**Wooden pull-along frog**

**Who and why**
- For children of one to three who have just learned to walk. They tow it by a cord, and also push it backward, drop it and chew it.
- Parents want a wooden toy that visibly does something: the mouth opens and shuts and the hind legs kick as it rolls.

**Goals**
- Lip opens by at least 10 mm.
- Mouth and legs each move at least once in every 250 mm of travel, forward or backward.
- Pull on a level floor under 3 N, without skidding wheels.
- Life: 30 km of towing.

**Limits**
- At most 170 mm long, 125 mm wide and 135 mm high.
- At most 500 g.
- Only the wheels come within 4 mm of the floor, for low carpet.

**Safety**
- EN 71-1 for under-threes: no loose small parts (31.7 mm cylinder), drop test, and nothing on the cord's end that could form a loop.
- 90 N pull on the cord and on any part a child can grip.
- 135 N on the back, from a child leaning on it.
- Gaps between moving parts under 5 mm, or 12 mm and more, for fingers.
- Reachable edges rounded to 1 mm or more.

**Environment**
- Damp kitchens and dry, heated rooms. It must keep rolling freely in both.

**Volume and cost**
- 50,000 a year.
- Works cost up to €8, packed.

**Maker**
- A medium-sized wooden-toy factory with sawing, planing, CNC routing and milling, turning, drilling, bending, laminating, sanding, printing and painting. Its suppliers offer sheet and solid timber, plastic mouldings, springs, stampings, wire and turned or formed metal parts, textiles, rubber goods and fasteners.

# The design

Positions are given as (mm behind the front axle, mm above the floor).

## What the child does to it

The cord, eyes, legs and mouth each see 90 N, and the back 135 N. The worst case is a child lifting the lip, because the mouth is a long lever on a small hinge. Backward rolling rules out ratchets. Dry rooms shrink wood across its grain, so running fits need real play.

## Fitting a frog round four wheels

1. **Slim body, wide head.** A body as wide as the 100 mm head, with wheels and legs outside it, would be about 100 + 2 × (1.5 + 15 + 1.75 + 12) = 160 mm wide. The limit is 125. I use a 24 mm board on edge, with wheels and legs beside it.

2. **Small front wheels, large rear ones.** Front tyres are 40 mm across and rear ones 58. With 58 mm at the front too, the lower jaw would rise by 18 mm to keep its finger gap, and the eyes would reach about 144 mm. The limit is 135.

3. **Hind legs folded upright over the rear wheels.** Legs stretched out behind would add a shin of some 60 mm to the 150 mm length and break the 170 mm limit.

4. **Rear wheels 14 mm off the body.** A finger passes there. Setting them 1.5 mm off would also be safe, but would cut the track from 67 to 42 mm under a frog 123 mm tall. A 28 mm hub fills the distance and covers the point of the crank screw.

## A mouth that opens by force and shuts by weight

5. **Round eccentric and lifter.** A connecting rod would also pull the mouth shut. With 3 N at the tyre and a 3 mm crank it would pull the jaw down with 3 × 20/3 = 20 N and could trap a finger. An eccentric only pushes up. It is a 24 mm drum bored 3 mm off centre, so it lifts 6 mm and runs alike both ways.

6. **Lever.** The lifter pushes 35 mm ahead of the hinge, and the lip is 66.5 mm ahead. The jaw swings 10°, and the lip rises 66.5 × sin 10° = 11.5 mm.

7. **Return.** Even at the 16° hand stop, the eyes' centres lie 22 mm ahead of the hinge, so the head falls shut without a spring.

8. **Captive lifter.** Loose, it would fit the small-parts cylinder. Its 11 mm foot can't pass the 7.5 mm guide bore. It stops under the guide 2 mm past full lift.

9. **Hand stop.** The jaw's ears run on behind the hinge as bevelled heels, which land flat on the lower jaw. 90 N at the lip gives 90 × 66.5/10.5 = 570 N on the heels and 660 N on the hinge pin. The heels' faces see 570/(2 × 10 × 12) = 2.4 MPa, and the ears bend at 90 × 66.5/846 = 7 MPa at the hinge hole; beech bears about 9 across the grain and 100 in bending along it.

10. **Beech.** The pin bears on the body with 660/(5 × 24) = 5.5 MPa across the grain. Softwood crushes at 3 to 4 MPa, beech at about 9.

## A kick from every turn

11. **Four-bar linkage.** The wheel is the crank (10 mm), the shin the coupler (60.5), the thigh the rocker (23) and the body the frame (57.8). A one-piece leg with a slot at the hip would save a joint, but the slot would have to be over 20 mm long and wider than 5 mm, with a pin sliding in it: a finger trap. Here 10 + 60.5 is less than 57.8 + 23, so the wheel turns right round. The thigh swings 54° and stays 13.3 mm above the tyre.

12. **Pivots.** Each link turns on a 5 mm steel bush clamped by a stock wood screw. Bare threads would saw into the wood: 30 km is 165,000 kicks. Special shoulder screws would do the same job, but the cost aim favours stock screws and a plain headed bush, 300,000 a year. The bush's length sets 0.5 mm of side play, so nobody has to adjust it.

## Keeping the wheels free and the cord in

13. **Front axle.** 5 mm steel, turning in blind bores in the front legs, so no metal end shows. The legs stand 67 mm apart across the lower jaw's grain and close in by about 1.1 mm in a heated room (1.6 %). I allow 2 mm of end play in all.

14. **Rear axle.** 6 mm steel in a 6.5 mm hole. With all 135 N on one wheel, bending is 135 × 21.5/21.2 = 137 MPa; mild steel yields at 200 or more.

15. **Cord.** 4 mm braid, knotted in a pocket of the lower jaw, with a bare end. The wood round its hole shears at 90/(π × 4.5 × 2.75) = 2.3 MPa, of the 8 or so that beech bears. The knot bears on the pocket's floor, so the glue that keeps it there carries none of the pull.

## Making 50,000

- **Body, jaws, legs:** routed from flat beech board, edges rounded, drilled in jigs, sanded, painted. A carved body would look rounder, but needs long 3D milling that the cost aim won't bear. Grain runs along each limb and from nose to rump.
- **Eyes, wheels, drum, lifter, guide, hip bar:** turned from rod. Drum, lifter and guide bore are waxed, not painted.
- **Axles and hinge pin:** cropped from steel wire, knurled where wood is pressed on, zinc plated.
- **Bushes:** cold headed and plated.
- **Bought:** O-rings 32 × 3 and 50 × 3 as tyres, nylon washers, wood screws, fluted dowels, cord.

## Assembly

1. Knot the cord and glue the knot into its pocket. Glue and screw the body to the lower jaw.
2. Glue in the guide and insert the lifter from below.
3. Press drum and front wheels on their axle; glue the tyres into their grooves; add washers and front legs.
4. Glue the legs into the lower jaw and screw them from above, while the mouth is still open to a driver.
5. Fit rear axle, washers and wheels, with crank holes in line, then glue in the tyres.
6. Glue the eyes to the upper jaw and pin it to the body.
7. Glue in the hip bar; screw on thighs, then shins.

## Check against the brief

The model that follows lacks the changes still called for here; those to jaw height, guide, lifter, bevels, cord mouth and hinge holes hold up its release.

- **Size:** met, 150 × 110 × 126 mm with the mouth held open, within 170 × 125 × 135.
- **Mass:** about 430 g by estimate; to be weighed.
- **Mouth:** met, 11.5 mm where 10 is asked.
- **Movement:** met, every 126 mm (mouth) and 182 mm (legs), both ways; 250 is allowed.
- **Towing pull:** estimated at 0.8 N; pull and skidding to be tested.
- **Floor clearance:** met; the drum comes down to 5 mm, the feet to 11, and 4 must stay free.
- **90 N pulls:** the cord's anchor, the eyes, the mouth's heels and the wood that its pin bears on hold by calculation. For an eye, the dowel's glue in the jaw sees 90/(12.3 × 8) = 0.9 MPa between the flutes, and wood glue bears several. The pin in bending, the 5 mm of wood over it, which could split, the glued and screwed joints of front legs and body, the rear wheels' press fit, the tyres' glue and the hind-leg screws under a levering pull are to be tested. The tyres are glued because stretch alone wouldn't hold them: 90 N puts 90/(2 × 7.1) = 6.3 MPa on the rubber, and about 1 MPa slips it over the rim.
- **135 N on the back:** the rear axle holds by calculation; the whole frog is to be tested.
- **Small parts, drops:** to be tested. The cord's end is bare, as asked.
- **Finger gaps:** missed in places. The eyes stand 30 mm ahead of the hinge. At 11 mm, eye to thigh would close to 8.4 mm and eye to hip bar to 9.1 with the mouth lifted by hand, and eye to body from about 6 to 4 as it rolls. Now the eyes' centres are √(30² + 24²) = 38.4 mm from the hinge and 10 mm outside the body's face. The body's nose reaches 7.7 mm from the hinge, so at any opening the eyes clear it by √(30.7² + 10²) − 20 = 12.3 mm; thigh and hip bar stay 26 mm off or more. Underneath, drum to guide closes from 13 to 7 and the lifter's foot to guide from 8 to 2. The mouth itself closes from 13 to 1.5, though only under a head of about 90 g, which with the eyes so far forward presses with about 0.4 N at the lip. Front tyre to jaw is 12 mm, with no margin for tolerances: the jaw must sit higher, on longer front legs, with body and lifter altered to suit. The guide must end flush under the jaw, 10 mm higher, for 17 mm over the drum and 12 over the foot, the latter again with no margin until the jaw is raised; whether the lifter then cocks is to be tested. Upside down, with the mouth hanging open, the lifter would slide 3.7 mm past full lift before it met the upper jaw, leaving 12 − 3.7 = 8.3 mm over the foot and up to 6 + 3.7 = 9.7 under it, where the turning drum can pinch. A light spring round the lifter must hold its foot on the drum; its force and its seat are to be worked out. Question to the buyer: may the mouth shut under the head's weight alone?
- **Edges:** missed in places. Board edges have 1.5 mm or more. Hubs, hip bar, lifter foot, the guide's spigot and its hole, and the rims of the screw recesses and cord pocket are rounded to 1 mm; 0.5 mm chamfers and sanding would save machining time, but fall short. The bevels on heels and tail are only broken by sanding. They must be rounded to 1 mm too; how a cutter can follow them to where they run out into the rounded board edges is to be worked out. The rims of the hinge holes, on the outer faces of the upper jaw's ears, are still sharp and must be rounded to 1 mm as well. So must the rim of the cord's mouth under the lower jaw, which is only countersunk.
- **Damp and dry rooms:** by calculation, 0.9 mm of the front end play is left in a dry room before paint; free rolling in both is to be tested.
- **Life:** to be tested.
- **Cost:** not costed; it must be worked out against the €8, packed, before release. Flat boards, turned rod, stock screws and one thigh for both sides serve it.

design.py (build123d, millimetres) builds the pieces and their assembly, and ends with product, the parts list, where each made piece names the folder of its shop programs. Its other words: bodies: what moves as one, the first standing still; joins: how the copies of a body hold; joints: a tree, each at 0 in the pose drawn; after: joints that move first; stops: copies that meet at the end of a range; loops: pins that close a linkage; followers: pushed along until they touch; rolls: how it runs on the floor; cables: drawn only; order: each copy with the way it comes from, and how far; show: about six seconds of the product at work; along: threaded on before the wire is fixed; in_place: wound, tied or threaded where it sits; carries: the load of its use; yearly: how many are made in a year; spec: the ratings, loads, sizes and flows of such a product.

FILE: design.py
"""Wooden pull frog: the front wheels work the jaw through a cam, the rear wheels kick the hind legs."""
import math

from build123d import *

# A place in the side view is (toward the tail, up); an outline is a list of corners (x, y, radius).

EDGE = 1.5  # radius on the edges of boards and wheels
RIM_R = 1  # and on those of turned pieces, screw recesses and the cord's pocket
PLAY = 0.5  # running play in wood, on a diameter or beside a washer
TIGHT = 0.1  # a hole in wood is this much under the knurled steel that is pressed into it
GLUE_GAP = 0.05  # and this much over what is glued into it
SIDES = (1, -1)  # the frog's left and right

# Wheels, each with an O-ring of 3 mm cord as its tyre
WHEEL_T = 15
FRONT_WHEEL_D = 38
REAR_WHEEL_D = 56
RING_CORD = 3
RING_PROUD = 1
RING_STRETCH = 2  # the rings are drawn as fitted, this much over their free bore
RING_BED = 0.2  # the groove's root is this much over the drawn bore, since a stretched ring thins
FRONT_WHEEL_X = 16.5  # inner face
FRONT_AXLE = (0, FRONT_WHEEL_D / 2 + RING_PROUD)
REAR_AXLE = (85, REAR_WHEEL_D / 2 + RING_PROUD)
HUB_D, HUB_L = 28, 12.5  # covers the crank screw's point, and holds the rear wheel 14 mm off the body, so that a finger passes
REAR_BORE_DEPTH = HUB_L + 12  # the axle is pressed home to its floor
HUB_BORE_D = 6.1  # eased, so that the knurl grips in the disc and can't split the hub

# Jaws; the upper one is drawn shut, about its hinge
LOWER_JAW_T = 15
LOWER_JAW_Z = 52  # underside
SEAT_Z = LOWER_JAW_Z + LOWER_JAW_T
UPPER_JAW_T = 12
BODY_T = 24  # slim, so that a finger passes between it and the wheels and thighs
NOSE_R = 7.5  # the body's round nose carries the hinge
HINGE = (35, SEAT_Z + NOSE_R)
EAR_IN, EAR_X = BODY_T / 2 + PLAY, 32  # the upper jaw's ears straddle the nose
HEEL_X, HEEL_L = 26, 18  # behind the hinge each ear runs on as a heel
JAW_STOP = 16  # opened by hand, until the bevels under the heels lie flat on the lower jaw's shoulders
HEEL_START = (NOSE_R - UPPER_JAW_T / 2 * math.cos(math.radians(JAW_STOP))) / math.sin(math.radians(JAW_STOP))
HEEL_RISE = (HEEL_L - HEEL_START) * math.tan(math.radians(JAW_STOP))
SHOULDER_X, SHOULDER_END = 24, HINGE[0] + HEEL_L  # a finger passes between shoulder and rear wheel
TAIL_X, TAIL_END = 11, 68  # the lower jaw's tail lies in a rebate of the body
REBATE_R = 5.5
LOWER_JAW_HALF = [(9.5, -36, 19), (24, -20.5, 24), (50.5, -12, 12), (49.5, 17, 12), (SHOULDER_X, 27, 10), (SHOULDER_X, SHOULDER_END, 4),
                  (TAIL_X, SHOULDER_END, 3.5), (TAIL_X, TAIL_END, 4)]
UPPER_JAW_HALF = [(10, -66.5, 19), (27, -50.5, 26), (52, -46, 12), (51, -25.5, 12), (EAR_X, -14, 8), (EAR_X, 5, 6), (HEEL_X, HEEL_L, 4),
                  (EAR_IN, HEEL_L, 2), (EAR_IN, -NOSE_R - 1, 3.5)]

# Eyes, glued on their flats and on fluted dowels 8 x 25
EYE_D = 40
EYE_RISE = 18  # centre above the flat that it sits on
EYES = [(side * 22, -30) for side in SIDES]  # so far ahead of the hinge that a finger passes between eye and body
DOWEL_D, DOWEL_L = 8, 25
DOWEL_FLUTES, FLUTE_R = 16, 0.4
DOWEL_HOLE_D = DOWEL_D + GLUE_GAP
DOWEL_DEPTH = 9  # it stands on the floor of a blind hole in the upper jaw
EYE_HOLE_DEPTH = DOWEL_L - DOWEL_DEPTH + 1

# Cam and lifter
CAM_D, CAM_L, CAM_EDGE = 24, 30, 1
FRONT_HUB_D, FRONT_HUB_L = 12, FRONT_WHEEL_X - CAM_L / 2  # the front wheels are pressed home against the cam
CAM_OFFSET = 3
CAM_ANGLE = 10  # of the high point, ahead of the top
LIFTER_D, LIFTER_L = 7, 39.5
FOOT_D, FOOT_T = 11, 5  # the lifter's foot spans the cam's throw, and stops under the guide 2 mm past full lift
LIFTER_AT = (-9.5, FRONT_AXLE[0])  # beside the cord's knot
GUIDE_D = 12  # a waxed bush, glued through the lower jaw
BOSS_D, BOSS_L, BOSS_EDGE = 14, 10, 1  # it reaches down toward the cam, so that the lifter can't cock

# Cord, knotted in a pocket of the lower jaw; knot and tail lie along the pocket
CORD_D = 4
CORD_AT = (0, -7.5)
POCKET_AT, POCKET_ANGLE = (6.5, -3.5), 45
POCKET_L, POCKET_W, POCKET_DEPTH = 20.5, 12, 11
CORD_MOUTH_D = 7  # countersunk, so that the cord bends over no sharp edge
CORD_IN_AIR = [(-1, -21, 40), (-12, -42, 16), (-28, -59, 4)]
CORD_ON_FLOOR = [(-43, -73), (-55, -88), (-63, -106), (-64, -121), (-58, -131), (-48, -135), (-37, -132), (-24, -122), (-12, -112), (2, -108), (17, -110), (29, -117),
                 (37, -129), (43, -139), (51, -142), (58, -137), (62, -118), (65, -103), (65, -86), (56, -72), (42, -63), (25, -57), (8, -57)]

# Front legs, about the axle
LEG_T = 10
M5, M6 = (5.3, 10), (6.4, 12)  # bore and outside of nylon washers
WASHER_T = 1
END_PLAY = 1  # beside each front washer: the legs close in when the lower jaw shrinks across its grain
LEG_X = FRONT_WHEEL_X + WHEEL_T + WASHER_T + END_PLAY  # inner face
HOUSING_DEPTH, HOUSING_FIT = 10, 0.1  # each leg is glued into a mortise of the lower jaw
LEG_TOP = LOWER_JAW_Z + HOUSING_DEPTH - FRONT_AXLE[1]
LEG_FRONT, LEG_BACK = -9.5, 12.5
LEG_BORE_DEPTH = 7
FRONT_LEG = [(LEG_FRONT, LEG_TOP, 0), (LEG_FRONT, 10, 4), (-20.5, 6, 6), (-20.5, -8, 6), (8.5, -8, 9), (4, 11, 14), (LEG_BACK, 27, 15), (LEG_BACK, LEG_TOP, 0)]
HOUSINGS = [(side * (LEG_X + LEG_T / 2), (LEG_FRONT + LEG_BACK) / 2) for side in SIDES]
HOUSING_SIZE = (LEG_T + 2 * HOUSING_FIT, LEG_BACK - LEG_FRONT + 2 * HOUSING_FIT, EDGE + HOUSING_FIT)

# Countersunk wood screws 3 x 30
SCREW_D, SCREW_L, SCREW_HEAD = 3, 30, 6
CLEARANCE_D, PILOT_D = 3.2, 2.2
BODY_PILOT_DEPTH = SCREW_L - LOWER_JAW_T + 1
LEG_PILOT_DEPTH = BODY_PILOT_DEPTH + HOUSING_DEPTH
LEG_SCREW_Y = -4
LEG_SCREWS = [(x, LEG_SCREW_Y) for x, _ in HOUSINGS]
BODY_SCREWS = [(side * 5.5, 46) for side in SIDES]

# Body
BODY_EDGE = 3
HIP = (62, 82)
BODY = [(HINGE[0] - NOSE_R, SEAT_Z, 7), (TAIL_END, SEAT_Z, REBATE_R), (TAIL_END, 15, 15), (95, 15, 16), (118, 76, 40), (53, 101, 14),
        (41, SEAT_Z + 2 * NOSE_R, 6), (HINGE[0] - NOSE_R, SEAT_Z + 2 * NOSE_R, 7)]

# Hind legs: the wheel is the crank, the shin the coupler, the thigh the rocker. Each thigh swings on its own pivot, so the legs
# run at any phase
LINK_T = 12
CRANK_R = 10
CRANK_ANGLE = -25  # from the level, behind the axle
THIGH_L = 23
KNEE_REACH = THIGH_L + 3  # the round end lies past the knee screw, so that the end grain doesn't split
HIP_R, KNEE_R = 9, 8
SHIN_L = 60.5  # at its lowest the thigh leaves 13 mm for a finger over the tyre
SHIN = [(-8, SHIN_L + 8, 7.5), (-4.5, 27.5, 4), (-12.5, 25.5, 7), (-21, 3, 5), (12, -15.5, 9), (6.5, 29, 60), (8, SHIN_L + 8, 7.5)]  # about the crank
HIP_SWING, KNEE_SWING = (-13, 42), (-46, 6.5)

# Hips, knees and cranks: the link turns on a steel bush, which a washer-head screw clamps by its flange.
# The bush's length sets the side play
BUSH_D, BUSH_BORE, BUSH_L = 5, 3.6, 11
FLANGE_D, FLANGE_T = 9, 1.5
PIVOT_SCREW_D, PIVOT_PILOT_D, PIVOT_PITCH = 3.5, 2.5, 1.6
PIVOT_SCREW_L, KNEE_SCREW_L = 25, 20
PIVOT_HEAD_D, PIVOT_HEAD_T, DOME_D, COLLAR_T = 8, 2.4, 6, 0.8
HIP_PILOT_DEPTH, KNEE_PILOT_DEPTH = PIVOT_SCREW_L - BUSH_L + 1, KNEE_SCREW_L - BUSH_L + 1
CRANK_PILOT_DEPTH = HIP_PILOT_DEPTH  # blind, so that the screw's point stays in the wood
RECESS_D = 8.5
RECESS_DEPTH = LINK_T - (BUSH_L - FLANGE_T - PLAY)
LINK_GAP = FLANGE_T + PLAY / 2
REAR_WHEEL_X = BODY_T / 2 + PLAY + WASHER_T + HUB_L  # inner faces
THIGH_X = REAR_WHEEL_X + WHEEL_T - LINK_T
SHIN_X = THIGH_X + LINK_T + LINK_GAP
HIP_BAR_D, HIP_BAR_L = 14, 2 * (THIGH_X - LINK_GAP)  # glued through the body; holds the thighs 17 mm off it

# Knurled steel shafts
# Their knurls are drawn plain, without the crests that bite 0.1 deeper into the wood
FRONT_AXLE_D = 5
SHAFT_D = 6  # rear axle
PIN_D = 5  # hinge of the jaw
CHAMFER = 0.5
FRONT_AXLE_L = 2 * (LEG_X + LEG_BORE_DEPTH - END_PLAY - PLAY)
REAR_AXLE_L = 2 * (REAR_WHEEL_X - HUB_L + REAR_BORE_DEPTH)
HINGE_PIN_L = 2 * (EAR_X - PLAY)

UP = (Align.CENTER, Align.CENTER, Align.MIN)
DOWN = (Align.CENTER, Align.CENTER, Align.MAX)
UNDERSIDE = Plane((0, 0, 0), z_dir=(0, 0, -1))


def outline(corners):
    """A face from its corners, each rounded to its radius."""
    with BuildSketch(mode=Mode.PRIVATE) as sketch:
        Polygon(*[corner[:2] for corner in corners], align=None)
        for x, y, radius in corners:
            if radius:
                fillet(sketch.vertices().sort_by_distance((x, y, 0))[0], radius)
    return sketch.sketch


def both_sides(half):
    return half + [(-x, y, radius) for x, y, radius in reversed(half)]


def rims(part):
    """The edges round a board's two faces."""
    levels = part.edges().group_by(Axis.Z)
    return levels[0] + levels[-1]


def rim(part, x, y, side=1):
    """The edge nearest to a place on a board's upper face, or with side -1 on its lower one."""
    return part.edges().group_by(Axis.Z)[-1 if side == 1 else 0].sort_by_distance((x, y, 0))[0]


def make_body():
    with BuildPart() as body:
        extrude(outline(BODY), BODY_T / 2, both=True)
        fillet(rims(body), BODY_EDGE)
        with Locations(REAR_AXLE):
            Hole((SHAFT_D + PLAY) / 2)
        with Locations(HIP):
            Hole((HIP_BAR_D + GLUE_GAP) / 2)
        with Locations(HINGE):
            Hole((PIN_D - TIGHT) / 2)
        with Locations(*[Plane((y, SEAT_Z, x), z_dir=(0, -1, 0)) for x, y in BODY_SCREWS]):
            Hole(PILOT_D / 2, BODY_PILOT_DEPTH)
    return body.part


def make_lower_jaw():
    with BuildPart() as jaw:
        extrude(outline(both_sides(LOWER_JAW_HALF)), LOWER_JAW_T)
        fillet(rims(jaw), EDGE)
        with BuildSketch(Plane.YZ):  # a bevel clears the cove of the rebate
            Polygon((TAIL_END - REBATE_R, LOWER_JAW_T), (TAIL_END, LOWER_JAW_T - REBATE_R), (TAIL_END, LOWER_JAW_T), align=None)
        extrude(amount=TAIL_X, both=True, mode=Mode.SUBTRACT)
        with BuildSketch():
            with Locations(*HOUSINGS):
                RectangleRounded(*HOUSING_SIZE)
        extrude(amount=HOUSING_DEPTH, mode=Mode.SUBTRACT)
        with BuildSketch(Plane.XY.offset(LOWER_JAW_T)):
            with Locations(POCKET_AT):
                SlotOverall(POCKET_L, POCKET_W, rotation=POCKET_ANGLE)
        extrude(amount=-POCKET_DEPTH, mode=Mode.SUBTRACT)
        with Locations((0, 0, LOWER_JAW_T)):
            with Locations(LIFTER_AT):
                Hole((GUIDE_D + GLUE_GAP) / 2)
            with Locations(*LEG_SCREWS):
                CounterSinkHole(CLEARANCE_D / 2, SCREW_HEAD / 2, counter_sink_angle=90)
        with Locations(*[Pos(x, y) * UNDERSIDE for x, y in BODY_SCREWS]):
            CounterSinkHole(CLEARANCE_D / 2, SCREW_HEAD / 2, counter_sink_angle=90)
        with Locations(Pos(CORD_AT) * UNDERSIDE):
            CounterSinkHole((CORD_D + PLAY) / 2, CORD_MOUTH_D / 2, counter_sink_angle=90)
        fillet([rim(jaw, *POCKET_AT), rim(jaw, *LIFTER_AT)], RIM_R)
    return jaw.part


def make_upper_jaw():
    with BuildPart() as jaw:
        extrude(outline(both_sides(UPPER_JAW_HALF)), UPPER_JAW_T / 2, both=True)
        fillet(rims(jaw), EDGE)
        with BuildSketch(Plane.YZ):  # the bevel under the heels
            with Locations((0, -UPPER_JAW_T / 2)):
                Polygon((HEEL_START, 0), (HEEL_L, 0), (HEEL_L, HEEL_RISE), align=None)
        extrude(amount=EAR_X, both=True, mode=Mode.SUBTRACT)
        with Locations(*[(x, y, UPPER_JAW_T / 2) for x, y in EYES]):
            Hole(DOWEL_HOLE_D / 2, DOWEL_DEPTH)
        with Locations(Plane.YZ):
            Hole((PIN_D + PLAY) / 2)
    return jaw.part


def make_eye():
    with BuildPart() as eye:
        with Locations((0, 0, EYE_RISE)):
            Sphere(EYE_D / 2)
        split(bisect_by=Plane.XY)
        with Locations(UNDERSIDE):
            Hole(DOWEL_HOLE_D / 2, EYE_HOLE_DEPTH)
    return eye.part


def make_front_leg(side):
    with BuildPart() as leg:
        extrude(outline(FRONT_LEG), LEG_T / 2, both=True)
        fillet(rims(leg), EDGE)
        with Locations(Plane((0, 0, -side * LEG_T / 2), z_dir=(0, 0, -side))):
            Hole((FRONT_AXLE_D + PLAY) / 2, LEG_BORE_DEPTH)
        with Locations(Plane((LEG_SCREW_Y, LEG_TOP, 0), z_dir=(0, 1, 0))):
            Hole(PILOT_D / 2, LEG_PILOT_DEPTH)
    return leg.part


def make_hip_bar():
    with BuildPart() as bar:
        Cylinder(HIP_BAR_D / 2, HIP_BAR_L)
        fillet(rims(bar), RIM_R)
        with Locations(Plane.XY.offset(HIP_BAR_L / 2), UNDERSIDE.offset(HIP_BAR_L / 2)):
            Hole(PIVOT_PILOT_D / 2, HIP_PILOT_DEPTH)
    return bar.part


def thigh_outline():
    lean = math.degrees(math.asin((HIP_R - KNEE_R) / KNEE_REACH))
    with BuildSketch(mode=Mode.PRIVATE) as sketch:
        with BuildLine():
            hip = CenterArc((0, 0), HIP_R, 90 - lean, 180 + 2 * lean)
            knee = CenterArc((KNEE_REACH, 0), KNEE_R, lean - 90, 180 - 2 * lean)
            Line(hip @ 1, knee @ 0)
            Line(knee @ 1, hip @ 0)
        make_face()
    return sketch.sketch


def make_thigh():
    with BuildPart() as thigh:
        extrude(thigh_outline(), LINK_T / 2, both=True)
        fillet(rims(thigh), EDGE)
        with Locations((0, 0, LINK_T / 2)):
            CounterBoreHole((BUSH_D + PLAY) / 2, RECESS_D / 2, RECESS_DEPTH)
        with Locations((THIGH_L, 0, LINK_T / 2)):
            Hole(PIVOT_PILOT_D / 2, KNEE_PILOT_DEPTH)
        fillet(rim(thigh, 0, 0), RIM_R)
    return thigh.part


def make_shin(side):
    with BuildPart() as shin:
        extrude(outline(SHIN), LINK_T / 2, both=True)
        fillet(rims(shin), EDGE)
        with Locations(*[Plane((0, y, side * LINK_T / 2), z_dir=(0, 0, side)) for y in (0, SHIN_L)]):
            CounterBoreHole((BUSH_D + PLAY) / 2, RECESS_D / 2, RECESS_DEPTH)
        fillet([rim(shin, 0, y, side) for y in (0, SHIN_L)], RIM_R)
    return shin.part


def ring_bore(wheel_d):
    return wheel_d + 2 * (RING_PROUD - RING_CORD)


def grooved_disc(diameter):
    with BuildPart(mode=Mode.PRIVATE) as disc:
        Cylinder(diameter / 2, WHEEL_T, align=UP)
        fillet(rims(disc), EDGE)
        with BuildSketch(Plane.XZ):
            with Locations(((ring_bore(diameter) + RING_BED) / 2 + RING_CORD, WHEEL_T / 2)):
                SlotOverall(2 * RING_CORD, RING_CORD)
        revolve(axis=Axis.Z, mode=Mode.SUBTRACT)
    return disc.part


def make_front_wheel():
    with BuildPart() as wheel:
        add(grooved_disc(FRONT_WHEEL_D))
        Cylinder(FRONT_HUB_D / 2, FRONT_HUB_L, align=DOWN)
        fillet(wheel.edges().sort_by(Axis.Z)[0], RIM_R)
        Hole((FRONT_AXLE_D - TIGHT) / 2)
    return wheel.part


def make_rear_wheel():
    with BuildPart() as wheel:
        add(grooved_disc(REAR_WHEEL_D))
        Cylinder(HUB_D / 2, HUB_L, align=DOWN)
        fillet(wheel.edges().sort_by(Axis.Z)[0], RIM_R)
        with Locations(UNDERSIDE.offset(HUB_L)):
            CounterBoreHole((SHAFT_D - TIGHT) / 2, HUB_BORE_D / 2, HUB_L, REAR_BORE_DEPTH)
        with Locations((CRANK_R, 0, WHEEL_T)):
            Hole(PIVOT_PILOT_D / 2, CRANK_PILOT_DEPTH)
    return wheel.part


def make_cam():
    with BuildPart() as cam:
        Cylinder(CAM_D / 2, CAM_L, align=UP)
        fillet(rims(cam), CAM_EDGE)
        with Locations((-CAM_OFFSET, 0)):
            Hole((FRONT_AXLE_D - TIGHT) / 2)
    return cam.part


def make_lifter():
    with BuildPart() as lifter:
        Cylinder(FOOT_D / 2, FOOT_T, align=UP)
        fillet(rims(lifter), RIM_R)
        Cylinder(LIFTER_D / 2, LIFTER_L - LIFTER_D / 2, align=UP)
        with Locations((0, 0, LIFTER_L - LIFTER_D / 2)):
            Sphere(LIFTER_D / 2)
    return lifter.part


def make_lifter_guide():
    with BuildPart() as guide:
        Cylinder(BOSS_D / 2, BOSS_L, align=UP)
        fillet(guide.edges().sort_by(Axis.Z)[-1], BOSS_EDGE)
        Cylinder(GUIDE_D / 2, LOWER_JAW_T, align=DOWN)
        fillet(guide.edges().sort_by(Axis.Z)[0], RIM_R)
        Hole((LIFTER_D + PLAY) / 2)
    return guide.part


def make_shaft(diameter, length):
    with BuildPart() as shaft:
        Cylinder(diameter / 2, length)
        chamfer(rims(shaft), CHAMFER)
    return shaft.part


def make_front_axle():
    return make_shaft(FRONT_AXLE_D, FRONT_AXLE_L)


def make_rear_axle():
    return make_shaft(SHAFT_D, REAR_AXLE_L)


def make_hinge_pin():
    return make_shaft(PIN_D, HINGE_PIN_L)


def make_pivot_bush():
    with BuildPart() as bush:
        Cylinder(FLANGE_D / 2, FLANGE_T, align=UP)
        Cylinder(BUSH_D / 2, BUSH_L, align=UP)
        Hole(BUSH_BORE / 2)
    return bush.part


def make_ring(wheel_d):
    with BuildPart() as ring:
        Torus((ring_bore(wheel_d) + RING_CORD) / 2, RING_CORD / 2)
    return ring.part


def make_washer(bore, outside):
    with BuildPart() as washer:
        Cylinder(outside / 2, WASHER_T, align=UP)
        Hole(bore / 2)
    return washer.part


def make_screw():
    with BuildPart() as screw:
        with BuildSketch(Plane.XZ):
            Polygon((0, 0), (0, -SCREW_L), (0.1, -SCREW_L), (SCREW_D / 2, 1.2 * SCREW_D - SCREW_L), (SCREW_D / 2, -SCREW_D / 2), (SCREW_HEAD / 2, 0), align=None)
        revolve(axis=Axis.Z)
        for turn in (0, 90):  # cross recess
            Box(SCREW_D, 0.7, 1, rotation=(0, 0, turn), align=DOWN, mode=Mode.SUBTRACT)
    return screw.part


def make_pivot_screw(length):
    with BuildPart() as screw:
        Cylinder(DOME_D / 2, PIVOT_HEAD_T, align=UP)
        fillet(screw.edges().sort_by(Axis.Z)[-1], PIVOT_HEAD_T / 2)
        Cylinder(PIVOT_HEAD_D / 2, COLLAR_T, align=UP)
        Cylinder(PIVOT_SCREW_D / 2, length, align=DOWN)
        chamfer(screw.edges().sort_by(Axis.Z)[0], PIVOT_SCREW_D / 2 - 0.25)
        with Locations((0, 0, PIVOT_HEAD_T)):
            for turn in (0, 90):  # cross recess
                Box(PIVOT_SCREW_D, 0.8, 1.5, rotation=(0, 0, turn), align=DOWN, mode=Mode.SUBTRACT)
    return screw.part


def make_dowel():
    with BuildPart() as dowel:
        Cylinder(DOWEL_D / 2, DOWEL_L)
        chamfer(rims(dowel), 1)
        with PolarLocations(DOWEL_D / 2, DOWEL_FLUTES, 180 / DOWEL_FLUTES):
            Hole(FLUTE_R)
    return dowel.part


def make_knot():
    with BuildPart() as knot:
        with BuildSketch():
            SlotOverall(POCKET_L - PLAY, POCKET_W - PLAY)
        extrude(amount=POCKET_DEPTH - 1)
        fillet(rims(knot), CORD_D / 4)
    return knot.part


def polar(centre, radius, angle):
    return centre[0] + radius * math.cos(math.radians(angle)), centre[1] + radius * math.sin(math.radians(angle))


def heading(start, end):
    return math.degrees(math.atan2(end[1] - start[1], end[0] - start[0]))

def across(x, at=(0, 0), turn=0):
    """The place of a piece whose z axis lies across the frog."""
    return Plane.YZ.location * Location((*at, x), (0, 0, turn))


def pair(x, at, turn=0):
    """The places of a left and a right copy, each with its z axis pointing outward."""
    return [across(side * x, at, turn) * Rotation(90 - 90 * side, 0, 0) for side in SIDES]


def jaw_angle(lifter_z):
    """How far the upper jaw stands open when it lies on the lifter's round tip."""
    tip = (FRONT_AXLE[0], lifter_z + LIFTER_L - LIFTER_D / 2)
    return math.degrees(math.asin((UPPER_JAW_T + LIFTER_D) / 2 / math.dist(tip, HINGE))) - heading(tip, HINGE)


CRANK = polar(REAR_AXLE, CRANK_R, CRANK_ANGLE)
REACH = math.dist(HIP, CRANK)
THIGH_ANGLE = heading(HIP, CRANK) + math.degrees(math.acos((THIGH_L**2 + REACH**2 - SHIN_L**2) / (2 * THIGH_L * REACH)))
KNEE = polar(HIP, THIGH_L, THIGH_ANGLE)
SHIN_ANGLE = heading(CRANK, KNEE) - 90
CAM_CENTRE = polar(FRONT_AXLE, CAM_OFFSET, 90 + CAM_ANGLE)
LIFTER_Z = CAM_CENTRE[1] + CAM_D / 2
LIFTER_LOW = FRONT_AXLE[1] - CAM_OFFSET + CAM_D / 2
JAW_ANGLE = jaw_angle(LIFTER_Z)
LIFTER_HIGH = LOWER_JAW_Z - BOSS_L - FOOT_T

if __name__ == "__main__":
    jaw = Location((0, *HINGE), (-JAW_ANGLE, 0, 0))
    screw, bush = make_screw(), make_pivot_bush()
    hips, knees, cranks = pair(HIP_BAR_L / 2, HIP), pair(THIGH_X + LINK_T, KNEE), pair(REAR_WHEEL_X + WHEEL_T, CRANK)
    assembly = Compound(children=[
        across(0) * make_body(),  # Body-1
        Location((0, 0, LOWER_JAW_Z)) * make_lower_jaw(),  # Lower jaw-1
        jaw * make_upper_jaw(),  # Upper jaw-1
        across(0, HINGE) * make_hinge_pin(),  # Hinge pin-1
        *[jaw * Location((x, y, UPPER_JAW_T / 2)) * make_eye() for x, y in EYES],  # Eye
        *[jaw * Location((x, y, (DOWEL_L + UPPER_JAW_T) / 2 - DOWEL_DEPTH)) * make_dowel() for x, y in EYES],  # Dowel
        across(LEG_X + LEG_T / 2, FRONT_AXLE) * make_front_leg(1),  # Left front leg-1
        across(-LEG_X - LEG_T / 2, FRONT_AXLE) * make_front_leg(-1),  # Right front leg-1
        *[Location((x, y, SEAT_Z)) * screw for x, y in LEG_SCREWS],  # Screw
        *[Location((x, y, LOWER_JAW_Z), (180, 0, 0)) * screw for x, y in BODY_SCREWS],  # Screw
        Location((*POCKET_AT, SEAT_Z - POCKET_DEPTH), (0, 0, POCKET_ANGLE)) * make_knot(),  # Cord knot-1
        across(0, FRONT_AXLE) * make_front_axle(),  # Front axle-1
        across(-CAM_L / 2, CAM_CENTRE, 90 + CAM_ANGLE) * make_cam(),  # Cam-1
        Location((*LIFTER_AT, LIFTER_Z)) * make_lifter(),  # Lifter-1
        Location((*LIFTER_AT, LOWER_JAW_Z), (180, 0, 0)) * make_lifter_guide(),  # Lifter guide-1
        *[place * make_front_wheel() for place in pair(FRONT_WHEEL_X, FRONT_AXLE)],  # Front wheel
        *[place * make_ring(FRONT_WHEEL_D) for place in pair(FRONT_WHEEL_X + WHEEL_T / 2, FRONT_AXLE)],  # Front ring
        *[place * make_washer(*M5) for place in pair(FRONT_WHEEL_X + WHEEL_T, FRONT_AXLE)],  # Axle washer
        across(0, REAR_AXLE) * make_rear_axle(),  # Rear axle-1
        *[place * make_washer(*M6) for place in pair(REAR_WHEEL_X - HUB_L - WASHER_T, REAR_AXLE)],  # Hub washer
        *[place * make_rear_wheel() for place in pair(REAR_WHEEL_X, REAR_AXLE, CRANK_ANGLE)],  # Rear wheel
        *[place * make_ring(REAR_WHEEL_D) for place in pair(REAR_WHEEL_X + WHEEL_T / 2, REAR_AXLE)],  # Rear ring
        across(0, HIP) * make_hip_bar(),  # Hip bar-1
        *[place * make_thigh() for place in pair(THIGH_X + LINK_T / 2, HIP, THIGH_ANGLE)],  # Thigh
        across(SHIN_X + LINK_T / 2, CRANK, SHIN_ANGLE) * make_shin(1),  # Left shin-1
        across(-SHIN_X - LINK_T / 2, CRANK, SHIN_ANGLE) * make_shin(-1),  # Right shin-1
        *[place * bush for place in hips + cranks + knees],  # Pivot bush
        *[place * Pos(Z=BUSH_L) * make_pivot_screw(PIVOT_SCREW_L) for place in hips + cranks],  # Pivot screw
        *[place * Pos(Z=BUSH_L) * make_pivot_screw(KNEE_SCREW_L) for place in knees],  # Knee screw
    ])

GREEN, BLUE, CORD_BLUE = "#62b516 paint", "#22aee4 paint", "#2f9fe0 fabric"
CORD = [(*CORD_AT, LOWER_JAW_Z - 1), *CORD_IN_AIR, *[(x, y, CORD_D / 2) for x, y in CORD_ON_FLOOR]]
X_AXIS = [1, 0, 0]
JAW_UP = [0, *polar((0, 0), 1, 90 - JAW_ANGLE)]


def made(finish, material, *names):
    return {name: {"folder": name.lower().replace(" ", "_"), "material": material, "finish": finish} for name in names}


def nylon(name, grams):
    return {"bought": name, "material": "pa66", "finish": "white nylon", "grams": grams}


def two(*names):
    return [f"{name}-{n}" for name in names for n in (1, 2)]


def from_both_sides(left, right, travel):
    return [{"put": [copy], "from": [side, 0, 0], "travel": travel} for copy, side in zip((left, right), SIDES)]


def link_steps(link, bushes, screws, side):
    """A link takes its bushes from the inner side, and is screwed on from the outer."""
    return [{"group": f"bushed {link}", "steps": [{"put": [link]}, {"put": bushes, "from": [-side, 0, 0], "travel": 15}]},
            {"put": [f"@bushed {link}"], "from": [side, 0, 0], "travel": 20}, {"put": screws, "from": [side, 0, 0], "travel": 30}]


product = {
    "name": "Wooden pull frog",
    "yearly": 50000,
    "pieces": {
        **made(GREEN, "beech", "Body", "Lower jaw", "Upper jaw", "Eye", "Left front leg", "Right front leg", "Hip bar", "Thigh", "Left shin", "Right shin"),
        **made(BLUE, "beech", "Front wheel", "Rear wheel"),
        **made("beech", "beech", "Cam", "Lifter", "Lifter guide"),
        **made("zinc steel", "cold-heading steel C10C", "Front axle", "Rear axle", "Hinge pin", "Pivot bush"),
        "Front ring": {"bought": f"ORING {ring_bore(FRONT_WHEEL_D) - RING_STRETCH}x{RING_CORD}", "finish": "black rubber"},
        "Rear ring": {"bought": f"ORING {ring_bore(REAR_WHEEL_D) - RING_STRETCH}x{RING_CORD}", "finish": "black rubber"},
        "Screw": {"bought": f"WOOD {SCREW_D}x{SCREW_L}"},
        **{name: {"bought": f"washer-head wood screw {PIVOT_SCREW_D} x {length}, cross recess", "material": "steel", "finish": "zinc steel",
                  "threads": [{"male": True, "d": PIVOT_SCREW_D, "pitch": -PIVOT_PITCH, "from": [0, 0, 0], "to": [0, 0, -length]}]}
           for name, length in (("Pivot screw", PIVOT_SCREW_L), ("Knee screw", KNEE_SCREW_L))},
        "Dowel": {"bought": "wood dowel 8 x 25, beech, fluted", "material": "beech", "finish": "beech", "grams": 0.83},
        "Axle washer": nylon("plastic washer M5, 5.3 x 10 x 1, nylon", 0.06),
        "Hub washer": nylon("plastic washer M6, 6.4 x 12 x 1, thin, nylon", 0.09),
        "Cord knot": {"bought": "knot in the 4 mm braided polyester cord", "material": "polyester", "finish": CORD_BLUE, "grams": 0.8},
    },
    "bodies": {
        "frame": ["Body-1"],
        "front wheels": ["Front axle-1", "Cam-1", *two("Front wheel", "Front ring", "Axle washer")],
        "lifter": ["Lifter-1"],
        "upper jaw": ["Upper jaw-1", *two("Eye", "Dowel")],
        "rear wheels": ["Rear axle-1", "Pivot bush-3", "Pivot bush-4", "Pivot screw-3", "Pivot screw-4", *two("Rear wheel", "Rear ring", "Hub washer")],
        "left thigh": ["Thigh-1", "Pivot bush-5", "Knee screw-1"],
        "right thigh": ["Thigh-2", "Pivot bush-6", "Knee screw-2"],
        "left shin": ["Left shin-1"],
        "right shin": ["Right shin-1"],
    },
    "joins": [
        ["Hinge pin-1", "Body-1", "press"], ["Cam-1", "Front axle-1", "press"], ["Cord knot-1", "Lower jaw-1", "glue"],
        ["Lifter guide-1", "Lower jaw-1", "glue"], ["Hip bar-1", "Body-1", "glue"],
        *[[copy, "Lower jaw-1", "glue"] for copy in ("Body-1", "Left front leg-1", "Right front leg-1")],  # and screwed
        # The rings are stretched into their grooves, and glued there
        *[join for n in (1, 2) for join in (
            [f"Dowel-{n}", "Upper jaw-1", "glue"], [f"Eye-{n}", f"Dowel-{n}", "glue"], [f"Eye-{n}", "Upper jaw-1", "glue"],
            [f"Front wheel-{n}", "Front axle-1", "press"], [f"Front ring-{n}", f"Front wheel-{n}", "press"],
            [f"Rear wheel-{n}", "Rear axle-1", "press"], [f"Rear ring-{n}", f"Rear wheel-{n}", "press"])],
    ],
    "joints": [
        {"name": "front wheels", "type": "hinge", "on": "frame", "moves": "front wheels", "at": [0, *FRONT_AXLE], "axis": X_AXIS},
        # The round lifter is also free to spin in its guide
        {"name": "lifter", "type": "slide", "on": "frame", "moves": "lifter", "at": [*LIFTER_AT, LOWER_JAW_Z], "axis": [0, 0, 1],
         "range": [LIFTER_LOW - LIFTER_Z, LIFTER_HIGH - LIFTER_Z], "after": {"jaw": JAW_STOP - JAW_ANGLE}},
        {"name": "jaw", "type": "hinge", "on": "frame", "moves": "upper jaw", "at": [0, *HINGE], "axis": [-1, 0, 0],
         "range": [jaw_angle(LIFTER_LOW) - JAW_ANGLE, JAW_STOP - JAW_ANGLE]},
        {"name": "rear wheels", "type": "hinge", "on": "frame", "moves": "rear wheels", "at": [0, *REAR_AXLE], "axis": X_AXIS},
        *[joint for name, side in zip(("left", "right"), SIDES) for joint in (
            {"name": f"{name} hip", "type": "hinge", "on": "frame", "moves": f"{name} thigh", "at": [side * THIGH_X, *HIP], "axis": X_AXIS, "range": HIP_SWING},
            {"name": f"{name} knee", "type": "hinge", "on": f"{name} thigh", "moves": f"{name} shin", "at": [side * SHIN_X, *KNEE], "axis": X_AXIS, "range": KNEE_SWING})],
    ],
    "stops": [{"joint": "jaw", "at": JAW_STOP - JAW_ANGLE, "between": ["Upper jaw-1", "Lower jaw-1"]},
              {"joint": "lifter", "at": LIFTER_HIGH - LIFTER_Z, "between": ["Lifter-1", "Lifter guide-1"]}],
    "loops": [{"between": ["left shin", "rear wheels"], "at": [SHIN_X, *CRANK], "axis": X_AXIS},
              {"between": ["right shin", "rear wheels"], "at": [-SHIN_X, *CRANK], "axis": X_AXIS}],
    "followers": [{"joint": "lifter", "between": ["Lifter-1", "Cam-1"], "toward": -1},
                  {"joint": "jaw", "between": ["Upper jaw-1", "Lifter-1"], "toward": -1}],
    "rolls": {"along": [0, -1, 0], "wheels": [["front wheels", "Front ring-1"], ["rear wheels", "Rear ring-1"]]},
    "cables": [{"d": CORD_D, "finish": CORD_BLUE, "through": [
        ["frame", [*CORD_AT, SEAT_Z - POCKET_DEPTH], [0, 0, -1]], ["frame", CORD[0], [0, 0, -1]],
        *[["frame", point, Vector(after) - Vector(before)] for before, point, after in zip(CORD, CORD[1:], CORD[2:] + CORD[-1:])]]}],
    "order": [
        {"put": ["Lower jaw-1"]},
        {"put": ["Cord knot-1"], "in_place": "tied"},
        {"put": ["Body-1"], "from": [0, 0, 1], "travel": 80},
        {"put": ["Screw-3", "Screw-4"], "from": [0, 0, -1], "travel": 35},
        {"put": ["Lifter guide-1"], "from": [0, 0, -1], "travel": 20},
        {"put": ["Lifter-1"], "from": [0, 0, -1], "travel": 40},
        {"group": "front legs", "steps": [
            {"put": ["Front axle-1"]},
            {"put": ["Cam-1"], "from": X_AXIS, "travel": 60},
            *from_both_sides(*two("Front wheel"), 30), *from_both_sides(*two("Front ring"), 25),
            *from_both_sides(*two("Axle washer"), 15), *from_both_sides("Left front leg-1", "Right front leg-1", 15)]},
        {"put": ["@front legs"], "from": [0, 0, -1], "travel": 40},
        {"put": two("Screw"), "from": [0, 0, 1], "travel": 35},
        {"put": ["Rear axle-1"], "from": X_AXIS, "travel": 70},
        *from_both_sides(*two("Hub washer"), 30), *from_both_sides(*two("Rear wheel"), 30), *from_both_sides(*two("Rear ring"), 25),
        {"group": "head", "steps": [
            {"put": ["Upper jaw-1"]},
            {"put": two("Dowel"), "from": JAW_UP, "travel": 20},
            {"put": two("Eye"), "from": JAW_UP, "travel": 20}]},
        {"put": ["@head"], "from": [0, 0, 1], "travel": 40},
        {"put": ["Hinge pin-1"], "from": X_AXIS, "travel": 70},
        {"put": ["Hip bar-1"], "from": X_AXIS, "travel": 70},
        *[step for n, (name, side) in enumerate(zip(("Left", "Right"), SIDES), 1)
          for step in (*link_steps(f"Thigh-{n}", [f"Pivot bush-{n}"], [f"Pivot screw-{n}"], side),
                       *link_steps(f"{name} shin-1", [f"Pivot bush-{n + 2}", f"Pivot bush-{n + 4}"], [f"Pivot screw-{n + 2}", f"Knee screw-{n}"], side))],
    ],
    "show": [{"move": {"roll": 380}, "seconds": 6, "steady": True}],
    "carries": [{"on": ["Body-1"], "newtons": 135}],  # a toddler leans on its back
    "spec": {"size": [150, 110, 123], "grams": 430,
             "loads": [{"on": "Lower jaw-1", "newtons": 90, "way": [0, -1, 0], "at": [*CORD_AT, LOWER_JAW_Z]},
                       {"on": "Eye-1", "newtons": 90, "way": JAW_UP}, {"on": "Left shin-1", "newtons": 90, "way": X_AXIS},
                       {"on": "Right shin-1", "newtons": 90, "way": [0, 0, 1]},
                       {"on": "Left front leg-1", "newtons": 90, "way": X_AXIS}, {"joint": "jaw", "newtons": 90}]},
}
